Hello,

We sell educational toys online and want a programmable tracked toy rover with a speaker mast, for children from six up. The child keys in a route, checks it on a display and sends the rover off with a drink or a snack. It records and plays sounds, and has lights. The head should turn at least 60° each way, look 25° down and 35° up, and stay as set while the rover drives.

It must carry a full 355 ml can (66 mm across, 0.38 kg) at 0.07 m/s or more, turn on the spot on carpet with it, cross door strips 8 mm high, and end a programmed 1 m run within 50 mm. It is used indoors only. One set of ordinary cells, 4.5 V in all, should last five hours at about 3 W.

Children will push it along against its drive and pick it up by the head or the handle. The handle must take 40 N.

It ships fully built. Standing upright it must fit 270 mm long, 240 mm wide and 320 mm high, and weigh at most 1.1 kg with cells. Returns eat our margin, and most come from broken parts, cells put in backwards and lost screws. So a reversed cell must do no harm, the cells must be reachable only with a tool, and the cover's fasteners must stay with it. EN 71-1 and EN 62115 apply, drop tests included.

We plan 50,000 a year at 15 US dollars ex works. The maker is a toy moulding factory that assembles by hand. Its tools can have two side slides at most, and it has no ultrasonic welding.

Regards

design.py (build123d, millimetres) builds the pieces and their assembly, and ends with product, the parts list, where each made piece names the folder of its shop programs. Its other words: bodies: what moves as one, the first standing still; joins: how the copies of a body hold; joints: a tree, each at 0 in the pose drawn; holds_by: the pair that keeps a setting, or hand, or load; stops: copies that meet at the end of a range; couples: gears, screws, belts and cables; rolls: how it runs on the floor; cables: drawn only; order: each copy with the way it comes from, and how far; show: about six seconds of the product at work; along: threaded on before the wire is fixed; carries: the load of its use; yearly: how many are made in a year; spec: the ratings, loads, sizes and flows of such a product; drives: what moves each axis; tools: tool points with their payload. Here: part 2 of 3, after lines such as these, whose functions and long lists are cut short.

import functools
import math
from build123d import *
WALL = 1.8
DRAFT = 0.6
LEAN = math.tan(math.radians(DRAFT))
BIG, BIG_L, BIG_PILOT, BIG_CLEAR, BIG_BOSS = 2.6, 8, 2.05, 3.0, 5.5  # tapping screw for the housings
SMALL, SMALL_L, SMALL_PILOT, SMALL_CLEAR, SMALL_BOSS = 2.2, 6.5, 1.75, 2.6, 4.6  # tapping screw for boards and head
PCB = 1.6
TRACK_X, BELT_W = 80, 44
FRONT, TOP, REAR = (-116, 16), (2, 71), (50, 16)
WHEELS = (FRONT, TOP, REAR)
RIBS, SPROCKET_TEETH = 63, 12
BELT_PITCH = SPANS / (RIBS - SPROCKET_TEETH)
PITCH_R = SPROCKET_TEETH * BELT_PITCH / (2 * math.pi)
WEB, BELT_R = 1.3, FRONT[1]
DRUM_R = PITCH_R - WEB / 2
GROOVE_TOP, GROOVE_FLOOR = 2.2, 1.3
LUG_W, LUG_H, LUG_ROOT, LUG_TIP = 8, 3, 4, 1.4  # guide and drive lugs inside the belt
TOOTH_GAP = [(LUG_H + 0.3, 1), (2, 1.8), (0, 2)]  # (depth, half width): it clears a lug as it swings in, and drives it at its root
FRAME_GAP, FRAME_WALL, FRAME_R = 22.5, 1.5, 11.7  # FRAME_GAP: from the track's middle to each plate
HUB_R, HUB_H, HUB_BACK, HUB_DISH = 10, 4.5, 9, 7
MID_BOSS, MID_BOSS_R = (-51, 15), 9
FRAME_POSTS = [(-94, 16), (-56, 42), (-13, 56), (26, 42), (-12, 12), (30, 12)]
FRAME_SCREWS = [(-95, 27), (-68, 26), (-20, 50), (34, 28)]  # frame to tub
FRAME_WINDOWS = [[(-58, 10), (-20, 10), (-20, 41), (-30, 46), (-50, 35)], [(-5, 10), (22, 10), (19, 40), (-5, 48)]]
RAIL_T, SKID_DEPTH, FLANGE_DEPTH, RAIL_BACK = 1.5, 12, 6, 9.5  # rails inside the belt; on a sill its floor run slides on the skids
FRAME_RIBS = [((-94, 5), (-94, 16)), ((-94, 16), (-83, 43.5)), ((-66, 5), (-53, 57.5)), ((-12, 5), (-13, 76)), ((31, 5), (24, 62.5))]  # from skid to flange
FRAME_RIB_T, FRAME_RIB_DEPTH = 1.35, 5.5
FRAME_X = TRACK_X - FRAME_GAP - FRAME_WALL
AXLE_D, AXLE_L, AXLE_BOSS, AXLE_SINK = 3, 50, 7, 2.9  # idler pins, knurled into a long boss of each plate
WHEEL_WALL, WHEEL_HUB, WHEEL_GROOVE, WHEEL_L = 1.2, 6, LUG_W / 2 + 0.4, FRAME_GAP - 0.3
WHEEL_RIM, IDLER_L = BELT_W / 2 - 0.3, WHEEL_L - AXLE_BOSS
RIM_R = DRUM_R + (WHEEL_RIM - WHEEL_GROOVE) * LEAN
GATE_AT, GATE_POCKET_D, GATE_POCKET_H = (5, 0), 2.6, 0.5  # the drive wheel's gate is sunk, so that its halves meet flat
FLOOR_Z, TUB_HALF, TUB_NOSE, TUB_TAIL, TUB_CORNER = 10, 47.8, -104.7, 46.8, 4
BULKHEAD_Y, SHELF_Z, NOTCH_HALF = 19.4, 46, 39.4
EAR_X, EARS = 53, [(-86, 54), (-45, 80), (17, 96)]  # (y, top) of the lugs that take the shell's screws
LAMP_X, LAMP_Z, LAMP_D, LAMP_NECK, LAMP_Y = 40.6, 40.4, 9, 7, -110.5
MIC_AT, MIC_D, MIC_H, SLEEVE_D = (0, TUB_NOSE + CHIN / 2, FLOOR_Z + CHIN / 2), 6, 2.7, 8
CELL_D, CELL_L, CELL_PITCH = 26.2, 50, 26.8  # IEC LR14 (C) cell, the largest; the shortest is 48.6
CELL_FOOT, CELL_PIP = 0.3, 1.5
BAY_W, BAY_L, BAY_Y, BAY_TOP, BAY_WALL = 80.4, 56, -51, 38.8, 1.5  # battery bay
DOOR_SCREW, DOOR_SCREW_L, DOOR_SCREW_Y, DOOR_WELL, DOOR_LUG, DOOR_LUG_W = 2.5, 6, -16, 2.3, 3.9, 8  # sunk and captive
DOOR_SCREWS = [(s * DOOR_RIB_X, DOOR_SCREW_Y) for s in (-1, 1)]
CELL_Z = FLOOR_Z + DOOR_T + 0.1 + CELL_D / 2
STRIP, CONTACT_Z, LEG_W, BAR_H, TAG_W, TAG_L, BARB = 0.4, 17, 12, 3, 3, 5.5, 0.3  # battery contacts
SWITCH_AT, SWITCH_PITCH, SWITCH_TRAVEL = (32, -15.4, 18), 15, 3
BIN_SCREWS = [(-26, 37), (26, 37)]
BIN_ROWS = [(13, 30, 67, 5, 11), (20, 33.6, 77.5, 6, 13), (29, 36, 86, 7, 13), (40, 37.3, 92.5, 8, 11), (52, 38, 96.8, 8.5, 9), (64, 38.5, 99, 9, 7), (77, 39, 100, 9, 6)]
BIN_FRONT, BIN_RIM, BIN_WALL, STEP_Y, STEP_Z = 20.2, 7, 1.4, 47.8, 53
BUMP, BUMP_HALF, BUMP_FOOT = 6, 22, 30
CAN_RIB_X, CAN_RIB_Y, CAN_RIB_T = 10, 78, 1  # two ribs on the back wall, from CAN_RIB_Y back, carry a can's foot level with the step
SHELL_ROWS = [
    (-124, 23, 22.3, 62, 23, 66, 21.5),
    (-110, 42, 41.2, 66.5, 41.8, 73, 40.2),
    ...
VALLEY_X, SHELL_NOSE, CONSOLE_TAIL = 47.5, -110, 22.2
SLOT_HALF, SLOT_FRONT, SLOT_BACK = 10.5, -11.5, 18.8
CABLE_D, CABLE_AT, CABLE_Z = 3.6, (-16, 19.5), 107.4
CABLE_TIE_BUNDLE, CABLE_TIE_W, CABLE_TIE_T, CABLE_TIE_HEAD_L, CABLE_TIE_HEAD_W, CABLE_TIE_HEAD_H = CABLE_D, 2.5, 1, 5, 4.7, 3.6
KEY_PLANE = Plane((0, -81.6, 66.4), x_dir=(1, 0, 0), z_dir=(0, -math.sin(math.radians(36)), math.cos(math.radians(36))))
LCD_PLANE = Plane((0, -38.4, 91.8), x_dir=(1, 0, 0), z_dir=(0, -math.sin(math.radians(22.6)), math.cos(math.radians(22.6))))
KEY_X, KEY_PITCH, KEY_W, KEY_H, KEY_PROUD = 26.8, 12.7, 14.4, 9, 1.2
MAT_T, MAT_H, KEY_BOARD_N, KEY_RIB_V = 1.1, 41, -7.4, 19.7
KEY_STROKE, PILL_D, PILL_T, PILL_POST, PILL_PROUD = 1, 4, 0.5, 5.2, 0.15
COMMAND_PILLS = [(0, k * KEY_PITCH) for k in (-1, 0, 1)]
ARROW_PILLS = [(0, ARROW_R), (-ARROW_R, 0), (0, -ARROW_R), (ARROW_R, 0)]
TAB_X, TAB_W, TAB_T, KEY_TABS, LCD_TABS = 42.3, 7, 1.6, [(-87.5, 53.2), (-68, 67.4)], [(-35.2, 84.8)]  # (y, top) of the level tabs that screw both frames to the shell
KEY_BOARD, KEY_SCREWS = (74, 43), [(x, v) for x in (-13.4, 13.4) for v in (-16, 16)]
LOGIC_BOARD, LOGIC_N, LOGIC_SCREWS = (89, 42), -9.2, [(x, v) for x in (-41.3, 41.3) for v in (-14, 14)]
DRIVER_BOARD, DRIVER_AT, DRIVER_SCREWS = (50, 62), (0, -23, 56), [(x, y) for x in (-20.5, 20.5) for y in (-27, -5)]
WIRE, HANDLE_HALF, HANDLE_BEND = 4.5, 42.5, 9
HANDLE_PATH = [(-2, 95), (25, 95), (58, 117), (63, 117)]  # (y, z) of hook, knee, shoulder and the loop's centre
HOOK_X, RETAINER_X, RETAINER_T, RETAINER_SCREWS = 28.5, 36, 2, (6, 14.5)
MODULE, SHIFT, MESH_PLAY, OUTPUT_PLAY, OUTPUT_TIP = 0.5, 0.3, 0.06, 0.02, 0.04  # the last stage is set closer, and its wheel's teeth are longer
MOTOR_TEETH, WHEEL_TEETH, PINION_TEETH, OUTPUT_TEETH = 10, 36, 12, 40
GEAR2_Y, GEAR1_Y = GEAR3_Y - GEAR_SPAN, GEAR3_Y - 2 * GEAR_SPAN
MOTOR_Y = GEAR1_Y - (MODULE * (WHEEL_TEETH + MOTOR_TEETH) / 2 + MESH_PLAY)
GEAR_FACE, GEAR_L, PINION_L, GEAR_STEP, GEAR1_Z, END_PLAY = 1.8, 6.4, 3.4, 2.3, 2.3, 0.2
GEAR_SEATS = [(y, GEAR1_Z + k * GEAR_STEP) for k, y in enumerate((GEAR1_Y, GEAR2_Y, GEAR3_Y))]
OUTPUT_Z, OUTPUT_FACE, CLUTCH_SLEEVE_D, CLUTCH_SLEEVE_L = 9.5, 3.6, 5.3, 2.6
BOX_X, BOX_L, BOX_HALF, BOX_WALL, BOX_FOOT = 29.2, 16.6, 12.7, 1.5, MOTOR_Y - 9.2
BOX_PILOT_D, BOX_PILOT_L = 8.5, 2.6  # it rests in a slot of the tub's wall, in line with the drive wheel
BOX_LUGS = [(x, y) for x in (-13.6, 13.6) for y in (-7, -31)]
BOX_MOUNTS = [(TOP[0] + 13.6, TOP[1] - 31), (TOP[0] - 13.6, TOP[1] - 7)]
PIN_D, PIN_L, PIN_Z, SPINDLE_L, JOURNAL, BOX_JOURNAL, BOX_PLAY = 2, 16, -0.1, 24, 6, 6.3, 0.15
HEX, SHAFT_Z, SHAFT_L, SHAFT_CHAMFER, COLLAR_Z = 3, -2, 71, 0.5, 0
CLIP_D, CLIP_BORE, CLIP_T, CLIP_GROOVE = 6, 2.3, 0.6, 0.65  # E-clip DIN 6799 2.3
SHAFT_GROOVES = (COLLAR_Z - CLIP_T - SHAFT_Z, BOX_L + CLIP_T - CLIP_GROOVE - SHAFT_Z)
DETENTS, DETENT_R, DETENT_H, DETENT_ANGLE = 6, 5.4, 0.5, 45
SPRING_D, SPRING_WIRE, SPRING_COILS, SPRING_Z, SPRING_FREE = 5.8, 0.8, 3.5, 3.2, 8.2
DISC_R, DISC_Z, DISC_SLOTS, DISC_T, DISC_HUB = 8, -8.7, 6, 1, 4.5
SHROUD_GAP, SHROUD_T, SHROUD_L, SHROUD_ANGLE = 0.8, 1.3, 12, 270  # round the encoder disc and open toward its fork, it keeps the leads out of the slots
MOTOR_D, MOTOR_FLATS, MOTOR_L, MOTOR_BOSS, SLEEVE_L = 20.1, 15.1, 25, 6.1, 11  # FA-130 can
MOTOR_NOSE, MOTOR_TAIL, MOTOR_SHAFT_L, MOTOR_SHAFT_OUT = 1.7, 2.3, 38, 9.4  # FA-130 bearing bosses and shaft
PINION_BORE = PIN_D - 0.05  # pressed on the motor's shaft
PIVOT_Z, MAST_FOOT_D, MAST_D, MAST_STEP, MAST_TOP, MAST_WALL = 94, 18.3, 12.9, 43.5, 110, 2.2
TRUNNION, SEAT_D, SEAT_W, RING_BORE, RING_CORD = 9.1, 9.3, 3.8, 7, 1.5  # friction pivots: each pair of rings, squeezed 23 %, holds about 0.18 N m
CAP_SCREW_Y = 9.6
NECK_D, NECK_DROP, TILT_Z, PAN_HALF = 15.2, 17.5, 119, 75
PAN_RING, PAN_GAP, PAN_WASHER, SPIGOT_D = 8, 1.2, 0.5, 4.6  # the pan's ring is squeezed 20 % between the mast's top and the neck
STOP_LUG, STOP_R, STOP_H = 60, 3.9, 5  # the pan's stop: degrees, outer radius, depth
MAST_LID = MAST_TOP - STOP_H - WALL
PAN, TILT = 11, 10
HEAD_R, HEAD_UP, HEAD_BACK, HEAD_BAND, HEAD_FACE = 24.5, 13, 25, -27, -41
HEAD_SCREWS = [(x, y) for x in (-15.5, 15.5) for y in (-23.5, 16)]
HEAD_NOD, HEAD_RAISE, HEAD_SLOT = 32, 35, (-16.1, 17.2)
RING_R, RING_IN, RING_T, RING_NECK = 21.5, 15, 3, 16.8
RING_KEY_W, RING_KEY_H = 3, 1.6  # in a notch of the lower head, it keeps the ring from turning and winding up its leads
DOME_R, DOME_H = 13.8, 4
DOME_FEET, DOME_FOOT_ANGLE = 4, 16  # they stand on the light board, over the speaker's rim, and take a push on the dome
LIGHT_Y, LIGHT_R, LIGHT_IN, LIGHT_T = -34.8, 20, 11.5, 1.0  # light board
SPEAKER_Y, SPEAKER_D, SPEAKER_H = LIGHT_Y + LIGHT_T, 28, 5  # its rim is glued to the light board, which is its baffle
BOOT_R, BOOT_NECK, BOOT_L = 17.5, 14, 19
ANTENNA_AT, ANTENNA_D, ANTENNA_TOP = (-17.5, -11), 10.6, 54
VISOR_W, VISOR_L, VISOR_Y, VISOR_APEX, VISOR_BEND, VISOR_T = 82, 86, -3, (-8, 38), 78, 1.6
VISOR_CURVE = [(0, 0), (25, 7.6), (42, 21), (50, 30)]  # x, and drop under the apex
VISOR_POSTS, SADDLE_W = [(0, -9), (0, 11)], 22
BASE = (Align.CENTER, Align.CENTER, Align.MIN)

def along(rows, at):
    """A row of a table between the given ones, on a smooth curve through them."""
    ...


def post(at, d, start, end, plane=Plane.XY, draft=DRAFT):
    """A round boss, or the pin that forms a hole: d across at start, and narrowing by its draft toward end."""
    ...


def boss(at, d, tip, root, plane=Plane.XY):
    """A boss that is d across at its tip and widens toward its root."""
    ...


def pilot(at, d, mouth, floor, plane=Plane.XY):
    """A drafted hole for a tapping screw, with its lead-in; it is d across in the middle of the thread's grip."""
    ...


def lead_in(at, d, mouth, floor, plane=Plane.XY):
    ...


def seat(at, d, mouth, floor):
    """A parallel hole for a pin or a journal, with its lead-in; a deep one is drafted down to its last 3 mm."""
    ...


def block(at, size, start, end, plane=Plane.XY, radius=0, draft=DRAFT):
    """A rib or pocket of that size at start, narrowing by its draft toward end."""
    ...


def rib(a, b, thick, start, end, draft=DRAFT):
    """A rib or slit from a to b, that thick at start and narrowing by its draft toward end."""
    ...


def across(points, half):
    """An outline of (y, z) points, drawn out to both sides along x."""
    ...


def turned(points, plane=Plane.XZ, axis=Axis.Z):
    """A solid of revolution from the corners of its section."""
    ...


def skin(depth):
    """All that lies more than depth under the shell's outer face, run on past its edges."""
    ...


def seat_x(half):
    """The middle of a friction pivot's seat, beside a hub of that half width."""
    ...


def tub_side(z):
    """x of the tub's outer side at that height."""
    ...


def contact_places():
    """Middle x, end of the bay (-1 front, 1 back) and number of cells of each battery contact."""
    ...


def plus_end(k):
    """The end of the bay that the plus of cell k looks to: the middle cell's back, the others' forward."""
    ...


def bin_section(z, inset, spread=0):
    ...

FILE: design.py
def bin_hull(inset):
    """The bin's bowl, that far inside its outer faces, with the step over the tub's tail and the bulge behind the mast."""
    low, rim = BIN_ROWS[0][0] + inset, BIN_ROWS[-1][0]
    with BuildPart() as hull:
        add(Solid.make_loft([bin_section(low + (rim - low) * k / 9, inset).outer_wire() for k in range(10)]))
        add(across([(0, 0), (STEP_Y + inset + 0.6, 0), (STEP_Y + inset, STEP_Z + inset), (0, STEP_Z + inset)], 60), mode=Mode.SUBTRACT)
        add(bin_bulge(inset, STEP_Z - 1, rim + 1, inset + (rim - STEP_Z + 1) * LEAN, inset - LEAN), mode=Mode.SUBTRACT)
    return hull.part


def bin_bulge(inset, low, high, low_back, high_back, reach=0):
    """What lies ahead of the bin's front wall, whose face stands low_back and high_back behind its line."""
    with BuildPart() as bulge:
        for z, back in ((low, low_back), (high, high_back)):
            y, more = BIN_FRONT + back, inset / 3
            with BuildSketch(Plane.XY.offset(z)):
                if reach:
                    Polygon((-reach, 10), (reach, 10), (reach, y), (BUMP_FOOT + more, y), (BUMP_HALF + more, y + BUMP), (-BUMP_HALF - more, y + BUMP), (-BUMP_FOOT - more, y), (-reach, y), align=None)
                else:
                    Polygon((BUMP_FOOT + more + 8, y - BUMP), (BUMP_HALF + more, y + BUMP), (-BUMP_HALF - more, y + BUMP), (-BUMP_FOOT - more - 8, y - BUMP), align=None)
        loft(ruled=True)
    return bulge.part


def make_cargo_bin():
    rim, half = BIN_ROWS[-1][:2]
    rise = along(SHELL_ROWS, CONSOLE_TAIL)[0] - rim
    with BuildPart() as wall:  # the front wall goes on up to the console
        add(bin_bulge(BIN_WALL, rim, rim + rise, BIN_WALL, BIN_WALL - rise * LEAN, half + 2))
        add(bin_bulge(0, rim, rim + rise, 0, rise * LEAN, half + 3), mode=Mode.SUBTRACT)
        add(block((0, BIN_FRONT), (2 * half, 40), rim, rim + rise), mode=Mode.INTERSECT)
        add(skin(WALL + 0.4), mode=Mode.INTERSECT)
    with BuildPart() as cargo:
        extrude(bin_section(rim, 0, BIN_RIM), BIN_WALL + 0.6, dir=(0, 0, -1))
        add(across([(0, 60), (25, 60), (25, 90), (0, 90)], 60), mode=Mode.SUBTRACT)
        add(bin_bulge(0.9, rim - 5, rim + 1, 0.9, 0.9), mode=Mode.SUBTRACT)
        add(bin_hull(0))
        for at in BIN_SCREWS:  # a boss and a long foot on the tub's shelf
            add([boss(at, BIG_BOSS, SHELF_Z, STEP_Z + 0.5), block(at, (1.3, 2 * (STEP_Y + 1 - at[1])), STEP_Z + 0.5, SHELF_Z)])
        add(bin_hull(BIN_WALL), mode=Mode.SUBTRACT)
        add([block((s * CAN_RIB_X, CAN_RIB_Y + 10), (CAN_RIB_T, 20), STEP_Z + BIN_WALL, BIN_ROWS[0][0], draft=-DRAFT) & bin_hull(BIN_WALL / 2) for s in (-1, 1)])
        add(wall.part)
        add([pilot(at, BIG_PILOT, SHELF_Z, SHELF_Z + 7.2) for at in BIN_SCREWS], mode=Mode.SUBTRACT)
    return cargo.part


# ---------------------------------------------------------------- tracks

def belt_place(run):
    """The point of the belt's pitch line that far along from the top of the drive wheel, and the angle of its outward normal."""
    angle, order = math.pi / 2, (TOP, REAR, FRONT, TOP, REAR)
    for a, b in zip(order, order[1:]):
        leave = math.atan2(b[0] - a[0], a[1] - b[1])
        wrap = (angle - leave) % (2 * math.pi) * PITCH_R
        straight = min(max(run - wrap, 0), math.dist(a, b))
        if run <= wrap + math.dist(a, b):
            angle -= min(run, wrap) / PITCH_R
            return (a[0] + PITCH_R * math.cos(angle) + straight * math.sin(angle), a[1] + PITCH_R * math.sin(angle) - straight * math.cos(angle)), math.degrees(angle)
        run, angle = run - wrap - math.dist(a, b), leave


def round_wheels(radius):
    """The triangle of the three wheels, grown by that radius."""
    with BuildSketch() as outline:
        Polygon(FRONT, REAR, TOP, align=None)
        offset(amount=radius)
    return outline.sketch


def belt(outline, marks):
    """A belt of that outline(radius): grooves between its ribs and lugs inside, at marks(phase) on its pitch line."""
    rib_h = BELT_R - PITCH_R + 0.2
    with BuildPart() as band:
        extrude(outline(BELT_R), BELT_W / 2, both=True)
        chamfer(band.edges().filter_by(Axis.Z, reverse=True), 1.3)
        with BuildSketch():
            add(outline(DRUM_R))
            with Locations(*marks(0.5)):
                Polygon((WEB / 2, -GROOVE_FLOOR / 2), (rib_h, -GROOVE_TOP / 2), (rib_h, GROOVE_TOP / 2), (WEB / 2, GROOVE_FLOOR / 2), align=None)
        extrude(amount=BELT_W, both=True, mode=Mode.SUBTRACT)
        with BuildSketch():
            with Locations(*marks(0)):
                Polygon((-WEB / 2 - LUG_H, LUG_TIP / 2), (-WEB / 2 - LUG_H, -LUG_TIP / 2), (-0.3, -LUG_ROOT / 2), (-0.3, LUG_ROOT / 2), align=None)
        extrude(amount=LUG_W / 2, both=True)
    return band.part


def make_track_belt():
    """Stretched over its wheels: it lies in x and y as it does in y and z."""
    return belt(round_wheels, lambda phase: [Location(at, angle) for at, angle in (belt_place((k + phase) * BELT_PITCH) for k in range(RIBS))])


def wheel_drum(length):
    """Half a wheel along z from the track's middle: a cup with a hub of that length."""
    hub, web, slope = WHEEL_HUB / 2, WHEEL_GROOVE + 1.5, RIM_R - DRUM_R
    return turned([(0, 0), (hub + 0.1, 0), (hub + 0.2, WHEEL_GROOVE), (DRUM_R - 0.5, WHEEL_GROOVE), (DRUM_R, WHEEL_GROOVE + 0.5), (RIM_R, WHEEL_RIM), (RIM_R - WHEEL_WALL, WHEEL_RIM),
                   (DRUM_R - WHEEL_WALL, web), (hub + slope, web), (hub, length), (0, length)])


def make_idler_half():
    with BuildPart() as half:
        add(wheel_drum(IDLER_L))
        add(post((0, 0), AXLE_D + 0.45, 0, IDLER_L - 5), mode=Mode.SUBTRACT)
        add(seat((0, 0), AXLE_D + 0.2, IDLER_L, IDLER_L - 6), mode=Mode.SUBTRACT)
    return half.part


def make_idler_pin():
    """Knurled at both ends, it ties frame and plate together."""
    return dowel(AXLE_D, AXLE_L)


def hex_bore(flats, start, end):
    with BuildPart() as bore:
        with BuildSketch(Plane.XY.offset(start)):
            RegularPolygon(flats / 2, 6, major_radius=False)
        extrude(amount=end - start)
    return bore.part


def make_drive_wheel_half():
    root, tip, floor = DRUM_R - TOOTH_GAP[0][0], DRUM_R - 0.1, WHEEL_GROOVE + 1.8
    with BuildPart() as half:
        add(wheel_drum(WHEEL_L))
        with BuildSketch():
            Circle(tip)
            with PolarLocations(0, SPROCKET_TEETH):
                Polygon(*[(DRUM_R - depth, s * half_width) for s in (-1, 1) for depth, half_width in TOOTH_GAP[::-s]], align=None, mode=Mode.SUBTRACT)
        extrude(amount=WHEEL_GROOVE + 0.6)
        add(turned([(WHEEL_HUB / 2 + 0.3, 1.5), (root - 1.5, 1.5), (root - 1.4, floor), (WHEEL_HUB / 2 + 0.2, floor)]), mode=Mode.SUBTRACT)
        add(turned([(0, WHEEL_L), (JOURNAL / 2 - 0.1, WHEEL_L), (JOURNAL / 2 - 0.1, WHEEL_L + 2.6), (JOURNAL / 2 - 0.4, WHEEL_L + 2.9), (0, WHEEL_L + 2.9)]))
        add(hex_bore(HEX + 0.12, 0, 7), mode=Mode.SUBTRACT)
        add(post((0, 0), 4.0, WHEEL_L + 2.9, 7), mode=Mode.SUBTRACT)
        add(post(GATE_AT, GATE_POCKET_D, 0, GATE_POCKET_H, draft=30), mode=Mode.SUBTRACT)
    return half.part


def hub_place(centre):
    """A wheel's hub on a side plate, with its square end toward the middle of the triangle."""
    a, b = [w for w in WHEELS if w != centre]
    way = (Vector(a) - Vector(centre)).normalized() + (Vector(b) - Vector(centre)).normalized()
    return Location(centre, math.degrees(math.atan2(way.Y, way.X)))


def side_plate(outer):
    """A track's side plate in x and y, its face toward the belt on z = 0 and its hubs toward -z."""
    def hub(inset):
        with BuildSketch() as outline:
            Circle(HUB_R - inset)
            Rectangle(HUB_BACK + 1.5 - inset, 2 * (HUB_R - inset), align=(Align.MIN, Align.CENTER))
            fillet(outline.vertices().group_by(Axis.X)[-1], 3 - inset)
        return outline.sketch

    with BuildPart() as plate:
        extrude(round_wheels(FRAME_R), FRAME_WALL, dir=(0, 0, -1))
        if outer:  # raised border
            extrude(Pos(0, 0, -FRAME_WALL) * (round_wheels(FRAME_R) - round_wheels(FRAME_R - 1.5)), 1.2, dir=(0, 0, -1))
            add(post(MID_BOSS, 2 * MID_BOSS_R, -FRAME_WALL, -HUB_H, draft=12))
            add(turned([(4.5, 0), (MID_BOSS_R - 1.7, 0), (MID_BOSS_R - 2.1, 1.6 - HUB_H), (4.8, 1.6 - HUB_H)]).moved(Pos(*MID_BOSS)), mode=Mode.SUBTRACT)
            add(post(MID_BOSS, 7, -HUB_H, -FRAME_WALL, draft=10), mode=Mode.SUBTRACT)
        for centre in WHEELS:
            extrude(Pos(0, 0, -FRAME_WALL) * hub_place(centre) * hub(0), HUB_H - FRAME_WALL, dir=(0, 0, -1), taper=6)
            extrude(hub_place(centre) * hub(FRAME_WALL), HUB_H - 1.5, dir=(0, 0, -1), taper=4, mode=Mode.SUBTRACT)
            if centre == TOP:
                add(boss(centre, 9, 0, 1 - HUB_H))
                add(seat(centre, JOURNAL, 0, -AXLE_SINK), mode=Mode.SUBTRACT)
            else:  # the pin's boss stands inside the wheel, on four gussets in the hub's hollow
                add(boss(centre, 6.4, AXLE_BOSS, 1 - HUB_H))
                add([hub_place(centre) * block((0, 0), size, 1 - HUB_H, 0) for size in ((2 * HUB_R - 2, FRAME_RIB_T), (FRAME_RIB_T, 2 * HUB_R - 2))])
                add([post(centre, AXLE_D - 0.04, AXLE_BOSS, -AXLE_SINK, draft=0), lead_in(centre, AXLE_D, AXLE_BOSS, 0)], mode=Mode.SUBTRACT)
            add(post(centre, 4.6 if centre == TOP and not outer else 2, -HUB_H - 1, 0, draft=0), mode=Mode.SUBTRACT)
            if outer:
                add(post(centre, HUB_DISH, -HUB_H, 0.6 - HUB_H, draft=30), mode=Mode.SUBTRACT)
        # a skid over the floor run, a flange under each of the other runs, and on the frame ribs between them
        for a, b, depth in ((FRONT, REAR, SKID_DEPTH), (REAR, TOP, FLANGE_DEPTH), (TOP, FRONT, FLANGE_DEPTH)):
            run = (Vector(b) - Vector(a)).normalized()
            out = run.cross(Vector(0, 0, 1)) * (FRAME_R - RAIL_T / 2 - 0.05)
            add(rib(tuple(Vector(a) + out + run * RAIL_BACK), tuple(Vector(b) + out - run * RAIL_BACK), RAIL_T, -0.2, depth))
        if not outer:
            add([rib(a, b, FRAME_RIB_T, -0.2, FRAME_RIB_DEPTH) for a, b in FRAME_RIBS])
        for at in FRAME_POSTS:
            if outer:  # a well for the screw, which ends in a cup over the frame's post
                add(boss(at, 8.1, FRAME_GAP + 1.5, 0))
                add(post(at, 5.9, -FRAME_WALL - 1, FRAME_GAP - WALL), mode=Mode.SUBTRACT)
                add(post(at, BIG_BOSS + 0.4, FRAME_GAP + 1.5, FRAME_GAP, draft=2), mode=Mode.SUBTRACT)
                add(post(at, BIG_CLEAR, FRAME_GAP - 3, FRAME_GAP + 1, draft=0), mode=Mode.SUBTRACT)
            else:
                add(boss(at, BIG_BOSS, FRAME_GAP, 0))
                add(post(at, 3.3, -FRAME_WALL - 1, FRAME_GAP - 8.6), mode=Mode.SUBTRACT)
                add(pilot(at, BIG_PILOT, FRAME_GAP, FRAME_GAP - 7.2), mode=Mode.SUBTRACT)
        if not outer:  # two windows, and sockets on the tub's bosses
            with BuildSketch() as windows:
                for corners in FRAME_WINDOWS:
                    Polygon(*corners, align=None)
                fillet(windows.vertices(), 4)
            extrude(amount=FRAME_WALL, dir=(0, 0, -1), mode=Mode.SUBTRACT)
            for at in FRAME_SCREWS:
                add(boss(at, 8.6, -FRAME_WALL - 1.4, -FRAME_WALL))
                add(post(at, 6.35, -FRAME_WALL - 1.4, -FRAME_WALL, draft=2), mode=Mode.SUBTRACT)
                add(post(at, BIG_CLEAR, -4, 1, draft=0), mode=Mode.SUBTRACT)
    return plate.part


def make_left_frame():
    return side_plate(False)


def make_right_frame():
    return mirror(side_plate(False), Plane.XY)


def make_left_track_plate():
    return mirror(side_plate(True), Plane.XY)


def make_right_track_plate():
    return side_plate(True)


# ---------------------------------------------------------------- gearbox

def gear_outline(teeth, shift, phase, longer=0):
    """20 degree involute teeth; phase 0 puts a tooth on +y, 0.5 a gap."""
    pitch, press = MODULE * teeth / 2, math.radians(20)
    base, tip, root = pitch * math.cos(press), pitch + MODULE * (1 + shift) + longer, pitch - MODULE * (1.25 - shift)
    involute = lambda a: math.tan(a) - a
    thick = MODULE * (math.pi / 2 + 2 * shift * math.tan(press)) - 0.03
    half = lambda r: thick / (2 * pitch) + involute(press) - involute(math.acos(min(base / r, 1)))
    start = max(base, root)
    with BuildSketch() as outline:
        with BuildLine():
            for k in range(teeth):
                mid = math.pi / 2 + 2 * math.pi * (k + phase) / teeth
                at = lambda r, side, turn=0: (r * math.cos(mid + turn + side * half(r)), r * math.sin(mid + turn + side * half(r)))
                for side in (-1, 1):
                    ThreePointArc(at(start, side), at((start + tip) / 2, side), at(tip, side))
                    if start > root:
                        Line(at(root, side), at(start, side))
                Line(at(tip, -1), at(tip, 1))
                Line(at(root, 1), at(root, -1, 2 * math.pi / teeth))
        make_face()
    return outline.sketch


def make_motor_pinion():
    with BuildPart() as pinion:
        extrude(gear_outline(MOTOR_TEETH, SHIFT, 0), PINION_L, dir=(0, 0, 1))
        add(seat((0, 0), PINION_BORE, PINION_L, 0), mode=Mode.SUBTRACT)
    return pinion.part


def compound_gear(bore):
    with BuildPart() as gear:
        extrude(gear_outline(WHEEL_TEETH, -SHIFT, 0.5), GEAR_FACE, dir=(0, 0, 1))
        extrude(gear_outline(PINION_TEETH, SHIFT, 0), GEAR_L, dir=(0, 0, 1))
        add(turned([(3.9, GEAR_FACE), (4.1, GEAR_FACE - 0.5), (6.7, GEAR_FACE - 0.5), (6.9, GEAR_FACE)]), mode=Mode.SUBTRACT)
        add([post((0, 0), bore, 0, GEAR_L, draft=0), lead_in((0, 0), bore, GEAR_L, 0)], mode=Mode.SUBTRACT)
    return gear.part


def make_compound_gear():
    return compound_gear(PIN_D + 0.1)


def make_encoder_gear():
    return compound_gear(PIN_D - 0.06)


def detents(start, grow):
    """The clutch's cones: against 18 to 23 N of spring they ride out of their seats at 0.2 to 0.25 N m, when the rover is pushed by hand."""
    return [post((DETENT_R * math.cos(2 * math.pi * k / DETENTS), DETENT_R * math.sin(2 * math.pi * k / DETENTS)), 2.6 + grow, start, start + DETENT_H + 2 * grow, draft=DETENT_ANGLE) for k in range(DETENTS)]


def make_output_gear():
    """When the clutch slips it turns and slides on the clutch plate's round sleeve."""
    with BuildPart() as gear:
        extrude(gear_outline(OUTPUT_TEETH, -SHIFT, 0.5, OUTPUT_TIP), OUTPUT_FACE, dir=(0, 0, 1))
        add(turned([(4.5, 0), (8, 0), (7.8, OUTPUT_FACE - 2), (4.7, OUTPUT_FACE - 2)]), mode=Mode.SUBTRACT)
        add(detents(OUTPUT_FACE, 0))
        add([seat((0, 0), CLUTCH_SLEEVE_D + 0.12, OUTPUT_FACE, OUTPUT_FACE - CLUTCH_SLEEVE_L - 0.1), post((0, 0), 3.9, 0, OUTPUT_FACE, draft=0)], mode=Mode.SUBTRACT)
    return gear.part


def make_clutch_plate():
    start, sleeve = OUTPUT_Z + OUTPUT_FACE, CLUTCH_SLEEVE_D / 2
    face, end, r = BOX_L - BOX_WALL - END_PLAY - start, BOX_L - start, (BOX_JOURNAL - BOX_PLAY) / 2
    with BuildPart() as plate:
        add(turned([(0, -CLUTCH_SLEEVE_L), (sleeve, -CLUTCH_SLEEVE_L), (sleeve, 0), (7.6, 0), (7.5, face - 0.3), (4.2, face - 0.3), (4, face), (r, face), (r, end - 0.3), (r - 0.3, end), (0, end)]))
        add(detents(0, 0.05), mode=Mode.SUBTRACT)
        add(hex_bore(HEX + 0.1, -CLUTCH_SLEEVE_L, end), mode=Mode.SUBTRACT)
    return plate.part


def make_spring_collar():
    r, face = (BOX_JOURNAL - BOX_PLAY) / 2, BOX_WALL + END_PLAY
    with BuildPart() as collar:
        add(turned([(0, COLLAR_Z), (r - 0.3, COLLAR_Z), (r, COLLAR_Z + 0.3), (r, face), (3.6, face), (3.6, SPRING_Z), (0, SPRING_Z)]))
        add(hex_bore(HEX + 0.1, COLLAR_Z, SPRING_Z), mode=Mode.SUBTRACT)
    return collar.part


def make_clutch_spring():
    return turned([(SPRING_D / 2 - SPRING_WIRE, 0), (SPRING_D / 2, 0), (SPRING_D / 2, OUTPUT_Z - SPRING_Z), (SPRING_D / 2 - SPRING_WIRE, OUTPUT_Z - SPRING_Z)])


def make_output_shaft():
    """Its flats carry the torque, and two E-clips take the clutch spring's thrust."""
    r = HEX / math.cos(math.pi / 6) / 2 + 0.05
    with BuildPart() as shaft:
        add(hex_bore(HEX, 0, SHAFT_L))
        add(turned([(0, 0), (r - SHAFT_CHAMFER, 0), (r, SHAFT_CHAMFER), (r, SHAFT_L - SHAFT_CHAMFER), (r - SHAFT_CHAMFER, SHAFT_L), (0, SHAFT_L)]), mode=Mode.INTERSECT)
        add([turned([(CLIP_BORE / 2, z), (HEX, z), (HEX, z + CLIP_GROOVE), (CLIP_BORE / 2, z + CLIP_GROOVE)]) for z in SHAFT_GROOVES], mode=Mode.SUBTRACT)
    return shaft.part


def make_encoder_spindle():
    """A pin that is knurled under its gear and under its disc."""
    return dowel(PIN_D, SPINDLE_L)


def make_encoder_disc():
    with BuildPart() as disc:
        with BuildSketch():
            Circle(DISC_R)
            with PolarLocations(DISC_R - 1, DISC_SLOTS):
                RectangleRounded(5.2, 3, 0.5, mode=Mode.SUBTRACT)
        extrude(amount=DISC_T / 2, both=True)
        add(boss((0, 0), 4.4, DISC_HUB, 0))
        add(seat((0, 0), PIN_D - 0.06, DISC_HUB, -DISC_T / 2), mode=Mode.SUBTRACT)
    return disc.part


def box_body(inset, start, end, draft):
    """The gearbox's outline, that far inside its outer faces at start."""
    return block((0, (BOX_FOOT + BOX_HALF) / 2), (2 * (BOX_HALF - inset), BOX_HALF - BOX_FOOT - 2 * inset), start, end, radius=6.5 - inset, draft=draft)


def make_gearbox_case():
    inner = BOX_L - BOX_WALL
    with BuildPart() as case:
        add(box_body(0, BOX_WALL, BOX_L, DRAFT))
        add(box_body(BOX_WALL, BOX_WALL, inner, DRAFT), mode=Mode.SUBTRACT)
        for x, y in BOX_LUGS:
            wall = tub_side(TOP[1] + y) - WALL - BOX_X  # each lug stands on the tub's wall
            add(post((x, y), BIG_BOSS + 0.2, BOX_WALL, wall))
            add([pilot((x, y), BIG_PILOT, BOX_WALL, BOX_WALL + 7.1), pilot((x, y), BIG_PILOT, wall, wall - 6.9)], mode=Mode.SUBTRACT)
        for y, z in GEAR_SEATS:
            tip = z + GEAR_L + END_PLAY
            add(boss((0, y), 4.3, tip, inner + 0.2))
            if y != GEAR2_Y:
                add(post((0, y), 4.3, BOX_L, BOX_L + 0.4))
            add(seat((0, y), PIN_D + (0.12 if y == GEAR2_Y else 0.05), tip, inner + 0.1 if y == GEAR2_Y else PIN_Z + PIN_L + 0.1), mode=Mode.SUBTRACT)
        add(post((0, 0), BOX_PILOT_D, BOX_L, BOX_L + BOX_PILOT_L, draft=0))
        add(seat((0, 0), BOX_JOURNAL, inner, BOX_L + BOX_PILOT_L), mode=Mode.SUBTRACT)
    return case.part


def motor_can(grow, start, end, draft=0):
    """The flat-sided can of a 130-size motor, grown all round at start."""
    with BuildPart() as can:
        add(post((0, 0), MOTOR_D + 2 * grow, start, end, draft=draft))
        add(block((0, 0), (40, MOTOR_FLATS + 2 * grow), start, end, draft=draft), mode=Mode.INTERSECT)
    return can.part


def make_motor_plate():
    with BuildPart() as plate:
        add(box_body(0, BOX_WALL, 0, DRAFT))
        add([post(at, BIG_BOSS + 0.2, BOX_WALL, 0) for at in BOX_LUGS])
        add(box_body(BOX_WALL + 0.1, BOX_WALL, BOX_WALL + 1, 3) - box_body(BOX_WALL + 1.1, BOX_WALL, BOX_WALL + 1, -3))  # spigot
        add([post(at, BIG_BOSS + 0.6, BOX_WALL, BOX_WALL + 2, draft=0) for at in BOX_LUGS], mode=Mode.SUBTRACT)
        add([post(at, BIG_CLEAR, -1, 3, draft=0) for at in BOX_LUGS], mode=Mode.SUBTRACT)
        with Locations((0, MOTOR_Y)):  # the can's flats take the torque, and the tub's ribs keep it in
            add(motor_can(1.5, 0, -SLEEVE_L, 1))
            add(motor_can(-0.03, 0, -2.5), mode=Mode.SUBTRACT)
            add(motor_can(-0.03, -2.5, -SLEEVE_L, -1), mode=Mode.SUBTRACT)
        add([block((x, DRIVER_AT[2] - TOP[1] - 0.68), (3, 1.4), 0, DISC_Z + 2.4) for x in (-4.2, 4.2)])  # ledges under the driver board's tail
        with Locations(Location((0, GEAR2_Y), 180)):
            add(sector(DISC_R + SHROUD_GAP, DISC_R + SHROUD_GAP + SHROUD_T, SHROUD_ANGLE, 0, -SHROUD_L, draft=1))
        add(seat((0, MOTOR_Y), MOTOR_BOSS + 0.1, 0, 3), mode=Mode.SUBTRACT)
        for y, z in GEAR_SEATS:
            add(boss((0, y), 4.3, z - END_PLAY, BOX_WALL - 0.2))
            if y != GEAR2_Y:
                add(post((0, y), 4.3, 0, PIN_Z - 1.1))
            add(seat((0, y), PIN_D + (0.12 if y == GEAR2_Y else 0.05), z - END_PLAY, -1 if y == GEAR2_Y else PIN_Z), mode=Mode.SUBTRACT)
        add(seat((0, 0), BOX_JOURNAL, BOX_WALL, -1), mode=Mode.SUBTRACT)
    return plate.part


# ---------------------------------------------------------------- mast and head

def trunnions(half, start):
    """Two hollow trunnions along x beside a hub of that half width, each grooved for its friction ring."""
    r, groove, mid = TRUNNION / 2, RING_BORE / 2, seat_x(half + 0.2)
    one = turned([(start, 0), (start, r + 1.2), (half - 0.12, r + 1.2), (half, r), (mid - 1.02, r), (mid - 0.9, groove), (mid + 0.9, groove), (mid + 1.02, r),
                  (mid + 1.8, r), (mid + 2.1, r - 0.3), (mid + 2.1, 2), (start + 1.4, 1.9), (start + 1.4, 0)], Plane.XY, Axis.X)
    return [one, one.rotate(Axis.Z, 180)]


def sector(inner, outer, degrees, start, end, draft=DRAFT):
    """A piece of a ring about z, centred on +y, narrowing by its draft from start down to end."""
    with BuildPart() as part:
        with BuildSketch(Plane.XY.offset(start)):
            with BuildLine():
                near, far = (CenterArc((0, 0), r, 90 - degrees / 2, degrees) for r in (inner, outer))
                Line(near @ 0, far @ 0)
                Line(near @ 1, far @ 1)
            make_face()
        extrude(amount=start - end, dir=(0, 0, -1), taper=draft)
    return part.part

def make_mast():
    foot, tube = MAST_FOOT_D / 2, MAST_D / 2
    foot_top, tube_top = foot - MAST_STEP * LEAN, tube - (MAST_TOP - MAST_STEP) * LEAN
    with BuildPart() as mast:
        add(turned([(0, -7), (foot - 0.2, -7), (foot, 0), (foot_top, MAST_STEP - 2.5), (foot_top - 0.7, MAST_STEP - 1), (tube, MAST_STEP), (tube_top + 0.01, MAST_TOP - 0.5), (tube_top - 0.3, MAST_TOP), (0, MAST_TOP)]))
        add(trunnions(SLOT_HALF, foot - 2.6))
        add(turned([(0, -7), (foot - WALL + 0.1, -7), (foot_top - WALL, MAST_STEP - 3.5), (tube - MAST_WALL, MAST_STEP - 1.5), (tube_top - MAST_WALL, MAST_LID), (0, MAST_LID)]), mode=Mode.SUBTRACT)
        # the bore of the neck's spigot, and the way of its stop lug
        add(sector(1, STOP_R, 2 * PAN_HALF + STOP_LUG, MAST_TOP, MAST_TOP - STOP_H), mode=Mode.SUBTRACT)
        add(seat((0, 0), SPIGOT_D + 0.25, MAST_TOP, MAST_LID), mode=Mode.SUBTRACT)
    return mast.part


def make_pivot_cap():
    """Shuts a seat of the mast's pivot from below; the pivot's axis is x."""
    x = SLOT_HALF + 3.3 - seat_x(SLOT_HALF + 0.2)
    with BuildPart() as cap:
        add(block((0, 0), (SEAT_W, 2 * CAP_SCREW_Y), 0, -8) & post((0, 0), SEAT_D + 2 * WALL + 0.4, -3, 3, Plane.YZ, 0))
        for s in (-1, 1):
            add(block((x - 0.05, s * (CAP_SCREW_Y - 0.6)), (6.1, 7.4), 0, -WALL, radius=1.5))
            add(post((x, s * CAP_SCREW_Y), BIG_CLEAR, 1, -3, draft=0), mode=Mode.SUBTRACT)
        add(post((0, 0), SEAT_D, -5, 5, Plane.YZ, 0), mode=Mode.SUBTRACT)
    return cap.part


def make_neck():
    """About the tilt axis; its collar turns on the mast's top, and a screw from inside the mast holds it down."""
    r, top, tip = NECK_D / 2, MAST_TOP - TILT_Z, MAST_LID - TILT_Z
    low, roof, bore = top - NECK_DROP, top + PAN_GAP, MAST_D / 2 - (MAST_TOP - MAST_STEP) * LEAN + 0.12
    with BuildPart() as neck:
        add(turned([(0, low), (r - 0.6, low), (r - 0.35, low + 0.3), (r, 0), (r - 0.1, 6.5), (0, 6.5)]))
        add(trunnions(r + 0.4, r - 2.6))
        add(post((0, 0), 2 * bore + 2 * NECK_DROP * LEAN, low, roof), mode=Mode.SUBTRACT)
        add(post((0, 0), 11.4, 7, roof + WALL), mode=Mode.SUBTRACT)
        # spigot and stop lug
        add(boss((0, 0), SPIGOT_D, tip, roof + 0.5))
        add(sector(1.5, STOP_R - 0.2, STOP_LUG, roof, top - STOP_H + 0.3))
        add(pilot((0, 0), SMALL_PILOT, tip, roof), mode=Mode.SUBTRACT)
    return neck.part


def barrel(inset):
    """The head's barrel about y, that far inside its skin; its ends lean in from the parting."""
    r = HEAD_R - inset
    with BuildPart() as body:
        with BuildSketch():
            with BuildLine():
                Polyline((RING_R + 0.1 - inset, HEAD_FACE - 1), (0, HEAD_FACE - 1), (0, HEAD_BACK + 1), (r, HEAD_BACK + 1), (r, HEAD_BAND))
                TangentArc((r, HEAD_BAND), (RING_R + 0.1 - inset, HEAD_FACE - 1), tangent=(0, -1))
            make_face()
        revolve(axis=Axis.Y)
        add(block((0, (HEAD_FACE + HEAD_BACK) / 2), (60, HEAD_BACK - HEAD_FACE - 2 * inset), 0, 30), mode=Mode.INTERSECT)
    return body.part


def ring_notch():
    """Room for the ring's key in the lip of the lower head."""
    return block((0, HEAD_FACE + 1), (RING_KEY_W + 0.2, 4), RING_NECK - 1, RING_NECK + RING_KEY_H + 0.1)


def head_half(upper):
    """Half of the head, built above its parting; the lower one is then turned over about y."""
    ends = Plane.XZ  # z of this plane is -y
    reach = HEAD_UP if upper else -HEAD_UP
    with BuildPart() as inner:  # ribs and bosses
        for s in (-1, 1):
            add(block((s * 9, SPEAKER_Y + 1.1), (1.2, 3.6), 8.5, 25, draft=-DRAFT))
            add(block((s * seat_x(NECK_D / 2 + 0.6), 0), (SEAT_W - 0.3, 13), -reach, 25, draft=-DRAFT))
        for at in HEAD_SCREWS:
            add(boss(at, SMALL_BOSS if upper else 7.4, 0, 25))
    with BuildPart() as half:
        add(barrel(0))
        fillet(half.faces().sort_by(Axis.Y)[-1].edges().filter_by(GeomType.LINE, reverse=True), 1.2)
        if upper:
            add(boss(ANTENNA_AT, ANTENNA_D - 0.3, ANTENNA_TOP, 8))
            fillet(half.edges().group_by(Axis.Z)[-1], 1)
            add([boss(at, 8, HEAD_R + 1.4, HEAD_R - 1) for at in VISOR_POSTS])
        add(barrel(WALL), mode=Mode.SUBTRACT)
        add(inner.part & (barrel(WALL / 2) + block((0, 0), (40, 20), 0, -20, draft=0)))
        add(post((0, 0), 2 * RING_NECK + 0.2, -HEAD_FACE - 3, -HEAD_FACE + 1, ends, 0), mode=Mode.SUBTRACT)
        add(post((0, 0), 2 * BOOT_NECK + 0.1, -HEAD_BACK - 1, -HEAD_BACK + 3, ends, 0), mode=Mode.SUBTRACT)
        add(post((0, 0), SPEAKER_D + 0.2, -SPEAKER_Y + 0.05, -SPEAKER_Y - 1.2, ends, 0), mode=Mode.SUBTRACT)
        add(post((0, 0), 2 * LIGHT_R + 0.2, 0.1 - LIGHT_Y, -LIGHT_Y - LIGHT_T - 0.1, ends, 0), mode=Mode.SUBTRACT)
        add(post((0, -reach), SEAT_D, -13, 13, Plane.YZ, 0), mode=Mode.SUBTRACT)
        if upper:
            add(post(ANTENNA_AT, ANTENNA_D - 2.9, 8, ANTENNA_TOP - 1.6), mode=Mode.SUBTRACT)
            add([pilot(at, SMALL_PILOT, 0, 10) for at in HEAD_SCREWS], mode=Mode.SUBTRACT)
            for at in VISOR_POSTS:
                add([post(at, 5, HEAD_R - 3, HEAD_R - 1.6, draft=0), post(at, SMALL_CLEAR, HEAD_R - 3, HEAD_R + 2, draft=0), post(at, SMALL_BOSS + 0.25, HEAD_R + 2, HEAD_R, draft=0)], mode=Mode.SUBTRACT)
        else:
            add(block((0, sum(HEAD_SLOT) / 2), (NECK_D + 0.6, HEAD_SLOT[1] - HEAD_SLOT[0]), 18, 26, radius=1, draft=0), mode=Mode.SUBTRACT)
            add(ring_notch(), mode=Mode.SUBTRACT)
            for at in HEAD_SCREWS:
                add([post(at, 5.1, 25, 1.6), post(at, SMALL_CLEAR, -1, 3, draft=0)], mode=Mode.SUBTRACT)
    return half.part


def make_upper_head():
    return head_half(True)


def make_lower_head():
    return head_half(False)


def visor_dome(depth):
    """All that lies more than depth under the visor's top."""
    y, z = VISOR_APEX
    curve = []
    for k, (x, drop) in enumerate(VISOR_CURVE):
        a, b = VISOR_CURVE[max(k - 1, 0)], VISOR_CURVE[min(k + 1, len(VISOR_CURVE) - 1)]
        curve.append((x, z - drop - depth * math.hypot(1, (b[1] - a[1]) / (b[0] - a[0]) * (k > 0))))
    with BuildPart() as dome:
        with BuildSketch(Plane.XZ.offset(-y)):
            with BuildLine():
                top = Spline(*[(-x, h) for x, h in curve[:0:-1]], *curve)
                Polyline(top @ 1, (curve[-1][0], z - VISOR_BEND), (-curve[-1][0], z - VISOR_BEND), top @ 0)
            make_face()
        revolve(axis=Axis((0, y, z - VISOR_BEND), (1, 0, 0)))
    return dome.part.rotate(Axis((0, y, z - VISOR_BEND), (1, 0, 0)), 180)


def make_visor():
    with BuildPart() as feet:  # two posts, each with a saddle on the barrel
        add([block(at, (SADDLE_W, 1), 20, 45, draft=-DRAFT) for at in VISOR_POSTS])
        add([barrel(-0.05), *[post(at, 8.3, 19, HEAD_R + 1.5, draft=0) for at in VISOR_POSTS]], mode=Mode.SUBTRACT)
        add([boss(at, SMALL_BOSS, HEAD_R, 45) for at in VISOR_POSTS])
    with BuildPart() as visor:
        with BuildSketch(), Locations((0, VISOR_Y)):
            Ellipse(VISOR_W / 2, VISOR_L / 2)
        extrude(amount=50)
        add(visor_dome(0), mode=Mode.INTERSECT)
        add(visor_dome(VISOR_T).cut(*feet.solids()), mode=Mode.SUBTRACT)
        add([pilot(at, SMALL_PILOT, HEAD_R, VISOR_APEX[1]) & visor_dome(VISOR_T - 0.2) for at in VISOR_POSTS], mode=Mode.SUBTRACT)
        add(post(ANTENNA_AT, ANTENNA_D + 0.6, 20, 50, draft=0), mode=Mode.SUBTRACT)
    return visor.part


RING_BACK, DOME_TAB_R = -3.4, 17.6  # the ring's back, from the head's face, and the reach of the dome's tabs
SKIRT_IN, SKIRT_R, SKIRT_END = 18.4, 19.6, HEAD_FACE - LIGHT_Y  # glued to the light board, it shuts the speaker's front off from its back


def make_light_ring():
    """Along z from the head's face; the lips of the head's halves lie in its groove."""
    with BuildPart() as ring:
        add(turned([(RING_IN, RING_BACK), (SKIRT_IN, RING_BACK), (SKIRT_IN + 0.05, SKIRT_END), (SKIRT_R - 0.05, SKIRT_END), (SKIRT_R, -WALL - 0.3), (RING_NECK, -WALL - 0.3), (RING_NECK, 0.05), (RING_R, 0.05),
                    (RING_R - 0.1, RING_T - 0.7), (RING_R - 0.8, RING_T), (RING_IN + 0.6, RING_T), (RING_IN + 0.2, RING_T - 0.4)]))
        add(block((0, 0), (2 * SKIRT_IN - 0.2, 3.2), RING_BACK, -WALL - 0.3, draft=0), mode=Mode.SUBTRACT)  # notches for the dome's tabs
        add(block((0, -RING_NECK - RING_KEY_H / 2 + 0.25), (RING_KEY_W, RING_KEY_H + 0.5), -WALL - 0.3, 0.05, draft=0))
    return ring.part


def make_speaker_dome():
    """Along z from the head's face; the sound leaves by the gap round it."""
    edge = RING_T - DOME_H + 0.5
    with BuildPart() as dome:
        with BuildSketch(Plane.XZ):
            with BuildLine():
                TangentArc((0, edge + DOME_H), (DOME_R, edge), tangent=(1, 0))
                TangentArc((0, edge + DOME_H - 1.5), (DOME_R - 1.4, edge - 0.9), tangent=(1, 0))
                Polyline((DOME_R, edge), (DOME_R + 0.05, RING_BACK), (DOME_R - 1.35, RING_BACK), (DOME_R - 1.4, edge - 0.9))
                Line((0, edge + DOME_H), (0, edge + DOME_H - 1.5))
            make_face()
        revolve(axis=Axis.Z)
        add([block((s * (DOME_TAB_R - 2.4), 0), (4.8, 3.1), RING_BACK, -WALL - 0.3, draft=0) for s in (-1, 1)])
        with PolarLocations(0, DOME_FEET):
            add(sector(DOME_R - 1.35, DOME_R + 0.05, DOME_FOOT_ANGLE, RING_BACK, SKIRT_END))
    return dome.part


def make_light_board():
    with BuildPart() as pcb:
        with BuildSketch():
            Circle(LIGHT_R)
            Circle(LIGHT_IN, mode=Mode.SUBTRACT)
        extrude(amount=LIGHT_T)
    return pcb.part


def make_cable_boot():
    """Along z from the head's back."""
    hole = CABLE_D / 2 + 0.05
    return turned([(BOOT_NECK - 1.6, -WALL - 1.7), (BOOT_NECK + 1.6, -WALL - 1.7), (BOOT_NECK + 1.6, -WALL - 0.2), (BOOT_NECK, -WALL - 0.2), (BOOT_NECK, 0), (BOOT_R, 0), (BOOT_R - 0.3, 2),
                   (6.5, BOOT_L - 5), (4.6, BOOT_L - 4), (3.8, BOOT_L), (hole, BOOT_L), (hole, BOOT_L - 5.5), (5, BOOT_L - 6.5), (BOOT_NECK - 1.8, 4)])


# ---------------------------------------------------------------- bought parts

def tapping_screw(d, length):
    head, high = 1.9 * d, 0.83 * d
    with BuildPart() as screw:
        add(turned([(0, -length), (0.1 * d, -length), (d / 2, 0.8 * d - length), (d / 2, 0), (head / 2, 0), (head / 2, 0.55 * high), (head / 3, high), (0, high)]))
        with Locations((0, 0, high)):
            Box(d, 0.2 * d, high, mode=Mode.SUBTRACT)
            Box(0.2 * d, d, high, mode=Mode.SUBTRACT)
    return screw.part


def make_door_screw():
    d = DOOR_SCREW
    with BuildPart() as screw:
        add(turned([(0, -DOOR_SCREW_L), (d / 2 - 0.3, -DOOR_SCREW_L), (d / 2, 0.3 - DOOR_SCREW_L), (d / 2, 0), (d, 0), (d, 0.9), (1.45, 2.1), (0, 2.1)]))
        with Locations((0, 0, 2.1)):
            Box(d, 0.5, 2, mode=Mode.SUBTRACT)
            Box(0.5, d, 2, mode=Mode.SUBTRACT)
    return screw.part


def bush(bore, outside, start, end):
    return turned([(bore / 2, start), (outside / 2, start), (outside / 2, end), (bore / 2, end)])


def make_clip():
    with BuildPart() as clip:
        with BuildSketch():
            Circle(CLIP_D / 2)
            Circle(CLIP_BORE / 2, mode=Mode.SUBTRACT)
            Rectangle(CLIP_D, 1.94, align=(Align.MIN, Align.CENTER), mode=Mode.SUBTRACT)
        extrude(amount=CLIP_T)
    return clip.part


def dowel(d, length):
    return turned([(0, 0), (0.4 * d, 0), (d / 2, 0.1 * d), (d / 2, length - 0.1 * d), (0.4 * d, length), (0, length)])


def o_ring(bore):
    with BuildPart() as ring:
        Torus((bore + RING_CORD) / 2, RING_CORD / 2)
    return ring.part


def make_cable_tie():
    """Drawn tight round the head's cable, which runs along y, behind the hole that it leaves by."""
    r = CABLE_TIE_BUNDLE / 2
    with BuildPart() as tie:
        with Locations((-r - CABLE_TIE_T / 2, 0, -r - CABLE_TIE_HEAD_H / 2)):
            Box(CABLE_TIE_HEAD_L, CABLE_TIE_HEAD_W, CABLE_TIE_HEAD_H)
            fillet(tie.edges().filter_by(Axis.Z), CABLE_TIE_HEAD_L / 5)
            fillet(tie.faces().sort_by(Axis.Z)[0].edges(), CABLE_TIE_T / 3)
            Box(CABLE_TIE_T * 2, CABLE_TIE_W + 0.6, CABLE_TIE_HEAD_H, mode=Mode.SUBTRACT)  # the slot for the tail
            Box(CABLE_TIE_T, CABLE_TIE_W, CABLE_TIE_HEAD_H)  # the tail, cut flush
        with BuildSketch(Plane.XZ):
            Circle(r + CABLE_TIE_T)
            with Locations((-(r + CABLE_TIE_T) / 2, -(r + CABLE_TIE_T) / 2)):
                Rectangle(r + CABLE_TIE_T, r + CABLE_TIE_T)
            Circle(r, mode=Mode.SUBTRACT)
            with Locations((-r / 2, -r / 2)):
                Rectangle(r, r, mode=Mode.SUBTRACT)
        extrude(amount=CABLE_TIE_W / 2, both=True)
    return tie.part


def make_motor():
    with BuildPart() as motor:
        add(motor_can(0, 0, 5 - MOTOR_L))
        fillet(motor.faces().sort_by(Axis.Z)[-1].edges(), 0.9)
        add(motor_can(-0.4, 5 - MOTOR_L, -MOTOR_L))  # end cap
        add([post((0, 0), MOTOR_BOSS, 0, MOTOR_NOSE, draft=0), post((0, 0), MOTOR_BOSS, -MOTOR_L, -MOTOR_L - MOTOR_TAIL, draft=0)])
        add(post((0, 0), PIN_D + 0.04, MOTOR_NOSE, -MOTOR_L - MOTOR_TAIL, draft=0), mode=Mode.SUBTRACT)
        with Locations((-4, MOTOR_FLATS / 2 + 0.5, 2.5 - MOTOR_L), (4, MOTOR_FLATS / 2 + 0.5, 2.5 - MOTOR_L)):
            Box(0.4, 3, 2)  # terminals
    return motor.part


def make_motor_shaft():
    return dowel(PIN_D, MOTOR_SHAFT_L)


def make_capacitor():
    """A ceramic disc whose legs reach the motor's terminals."""
    with BuildPart() as disc:
        with Locations((0, 3, 0)):
            Cylinder(2.2, 1.6)
        with Locations((0, 1.2, 0)):
            Box(7.6, 0.5, 0.5)
    return disc.part


def make_light_fork():
    with BuildPart() as fork:
        Box(6.4, 4.2, 5.4, align=BASE)
        with Locations((0, 0, 1.3)):
            Box(3, 5, 5, align=BASE, mode=Mode.SUBTRACT)
    return fork.part


def make_cell():
    r, top = CELL_D / 2, CELL_L - CELL_PIP
    return turned([(0, 0), (6.5, 0), (6.5, CELL_FOOT), (r - 0.5, CELL_FOOT), (r, CELL_FOOT + 0.5), (r, top - 0.5), (r - 0.5, top), (3.5, top), (3.5, CELL_L), (0, CELL_L)])


def make_led():
    with BuildPart() as led:
        Cylinder(2.9, 1, align=BASE)
        Cylinder(2.5, 6.1, align=BASE)
        with Locations((0, 0, 6.1)):
            Sphere(2.5, arc_size1=0, align=BASE)
        with Locations((-1.25, 0, -2), (1.25, 0, -2)):
            Box(0.5, 0.5, 4)
    return led.part


def make_microphone():
    with BuildPart() as capsule:
        Cylinder(MIC_D / 2, MIC_H, align=BASE)
        add([post((x, 0), 1.3, MIC_H, MIC_H + 0.2, draft=0) for x in (-1.1, 1.1)])
    return capsule.part


def make_speaker():
    r = SPEAKER_D / 2
    with BuildPart() as speaker:
        add(turned([(0, -1), (4.8, -2), (r - 2.8, -0.5), (r - 2, -0.5), (r - 2, 0), (r, 0), (r, -1.1), (r - 2.3, -1.1), (r - 2.6, -3.1), (6.75, -3.1), (6.75, -SPEAKER_H), (0, -SPEAKER_H)]))
        add(block((0, -9), (5, 3.4), -3.1, -3.8, draft=0))  # terminals
    return speaker.part


def make_switch():
    """A panel slide switch, its face on z = 0 and its terminals upward."""
    with BuildPart() as switch:
        with BuildSketch():
            RectangleRounded(SWITCH_PITCH + 4.6, 5.6, 1)
            with Locations((-SWITCH_PITCH / 2, 0), (SWITCH_PITCH / 2, 0)):
                Circle(1.2, mode=Mode.SUBTRACT)
        extrude(amount=0.5)
        Box(10.4, 5.6, 5, align=BASE)
        with Locations((0, 0, 5)), GridLocations(3, 0, 3, 1):
            Box(0.4, 1.5, 3, align=BASE)
        Box(3 + SWITCH_TRAVEL, 3.1, 1, align=BASE, mode=Mode.SUBTRACT)
        with Locations((0, 0, 0.5)):
            Box(5.4 + SWITCH_TRAVEL, 4.1, 2.1, align=BASE, mode=Mode.SUBTRACT)
    return switch.part


def make_switch_slider():
    with BuildPart() as slider:
        with Locations((0, 0, 0.55)):
            Box(5, 4, 2, align=BASE)
            Box(3, 3, 9.5, align=(Align.CENTER, Align.CENTER, Align.MAX))
    return slider.part


# ---------------------------------------------------------------- places

SIDES = {"left": 1, "right": -1}
UP, DOWN = [0, 0, 1], [0, 0, -1]
FLIP = Rot(180, 0, 0)
MAST = Pos(0, 0, PIVOT_Z)
NECK = MAST * Pos(0, 0, TILT_Z) * Rot(0, 0, PAN)
HEAD = NECK * Rot(TILT, 0, 0) * Pos(0, 0, HEAD_UP)
KEYS, LCD = KEY_PLANE.location, LCD_PLANE.location
KEY_PCB = KEYS * Pos(0, 0, KEY_BOARD_N - PCB)
LOGIC_PCB = LCD * Pos(0, 0, LOGIC_N) * Rot(0, 180, 0)
DRIVER_PCB = Pos(*DRIVER_AT)
CHIN_FACE = Plane(MIC_AT, x_dir=(1, 0, 0), z_dir=(0, 1, 1)).offset(WALL + 0.01).location
RETAINER_Z = HANDLE_PATH[0][1] - WIRE / 2

# Keyed sockets, in each board's own x and y
DRIVER_SOCKETS = {"battery": (-9, -26), "logic": (2, 5), "left": (-13, -18), "right": (-13, -1)}
LOGIC_SOCKETS = {"driver": (-21, 15.5), "head": (25, 15.5), "keys": (0, -16), "left": (-29, -16), "right": (29, -16), "microphone": (-18, -16)}
FORK_AT = (BOX_X + DISC_Z, TOP[0] - DRIVER_AT[1])
FORK_LEADS = [(-2.4, 1.2), (-2.4, -1.2), (2.4, -1.2), (2.4, 1.2)]
KEY_SOCKET = (0, 0)
LIGHT_PADS, LIGHT_PAD_PITCH, JACKET_END = {"cable": (15.7, 0), "speaker": (-15.7, 0)}, 3.6, (0, -12, 0)


def outward(s, x, y=0, z=0):
    """A place on side s whose z points outward and whose y points up."""
    return Plane((s * x, y, z), x_dir=(0, s, 0), z_dir=(s, 0, 0)).location


def gearbox(s, y=0, z=0, x=0):
    return outward(s, BOX_X, *TOP) * Pos(x, y, z)


def facing(y, x=0, z=0, way=-1):
    """A place whose z points forward (or backward) and whose y points up."""
    return Plane((x, y, z), x_dir=(-way, 0, 0), z_dir=(0, way, 0)).location


def wheel_half(s, centre, way):
    return outward(s * way, way * TRACK_X, *centre)


def point(place, x=0, y=0, z=0):
    return [round(v, 2) for v in (place * Pos(x, y, z)).position]


def way(place, x=0, y=0, z=1):
    return [round(v, 4) for v in (place * Pos(x, y, z)).position - place.position]


def lamp(s):
    return facing(TUB_NOSE + 3.1, s * LAMP_X, LAMP_Z)


def bay_end(end, x, z, out=0):
    """A place that far out from an end wall of the battery bay, whose z points into the bay."""
    return facing(BAY_Y + end * (BAY_L / 2 - out), x, z, -end)


def cell_end(k, out):
    return bay_end(-plus_end(k), k * CELL_PITCH, CELL_Z, out)


DOOR = [Pos(x, y, FLOOR_Z) for x, y in DOOR_SCREWS]
MATS = [KEYS * Pos(s * KEY_X, 0, KEY_BOARD_N) for s in SIDES.values()]
PILLS = [place * Pos(x, y, KEY_STROKE) for place, pills in (*[(mat, COMMAND_PILLS) for mat in MATS], (KEYS * Pos(0, 0, KEY_BOARD_N), ARROW_PILLS)) for x, y in pills]
PAN_SEAT = NECK * Pos(0, 0, MAST_LID - TILT_Z - PAN_WASHER)
TIES = [Pos(*CABLE_AT, CABLE_Z - 4.4) * Rot(-90, 0, 0), HEAD * Pos(0, HEAD_BACK + 7.3, 0)]
BIG_SCREWS = {
    "left gearbox": [gearbox(1, y, 0, x) * FLIP for x, y in BOX_LUGS],
    "right gearbox": [gearbox(-1, y, 0, x) * FLIP for x, y in BOX_LUGS],
    **{f"{side} mount": [outward(s, tub_side(z), y, z) for y, z in BOX_MOUNTS] for side, s in SIDES.items()},
    **{f"{side} frame": [outward(s, FRAME_X + FRAME_WALL, y, z) for y, z in FRAME_SCREWS] for side, s in SIDES.items()},
    **{f"{side} plate": [outward(s, TRACK_X + WALL, y, z) for y, z in FRAME_POSTS] for side, s in SIDES.items()},
    "bin": [Pos(x, y, SHELF_Z - WALL) * FLIP for x, y in BIN_SCREWS],
    "shell": [Pos(s * EAR_X, y, top - WALL) * FLIP for s in (1, -1) for y, top in EARS],
    "caps": [Pos(s * (SLOT_HALF + 3.3), y, PIVOT_Z - WALL) * FLIP for s in (1, -1) for y in (-CAP_SCREW_Y, CAP_SCREW_Y)],
    "retainers": [Pos(s * RETAINER_X, y, RETAINER_Z - RETAINER_T) * FLIP for s in (1, -1) for y in RETAINER_SCREWS],
}
SMALL_SCREWS = {
    "driver": [DRIVER_PCB * Pos(x, y, PCB) for x, y in DRIVER_SCREWS],
    "switch": [Pos(*SWITCH_AT) * Pos(s * SWITCH_PITCH / 2, 0, 0.5) for s in (1, -1)],
    "keys": [KEY_PCB * Pos(x, y, 0) * FLIP for x, y in KEY_SCREWS],
    "logic": [LOGIC_PCB * Pos(x, y, PCB) for x, y in LOGIC_SCREWS],
    "frames": [Pos(s * TAB_X, y, top - TAB_T) * FLIP for s in (1, -1) for y, top in KEY_TABS + LCD_TABS],
    "visor": [HEAD * Pos(x, y, HEAD_R - 1.6) * FLIP for x, y in VISOR_POSTS],
    "head": [HEAD * Pos(x, y, -1.6) * FLIP for x, y in HEAD_SCREWS],
    "pan": [PAN_SEAT * FLIP],
}

if __name__ == "__main__":
    big, small = tapping_screw(BIG, BIG_L), tapping_screw(SMALL, SMALL_L)
    idler, drive_half, compound = make_idler_half(), make_drive_wheel_half(), make_compound_gear()
    both = lambda piece, place: [place(s) * piece for s in SIDES.values()]
    contact = lambda piece, count: [bay_end(end, x, CONTACT_Z) * piece for x, end, cells in contact_places() if cells == count]
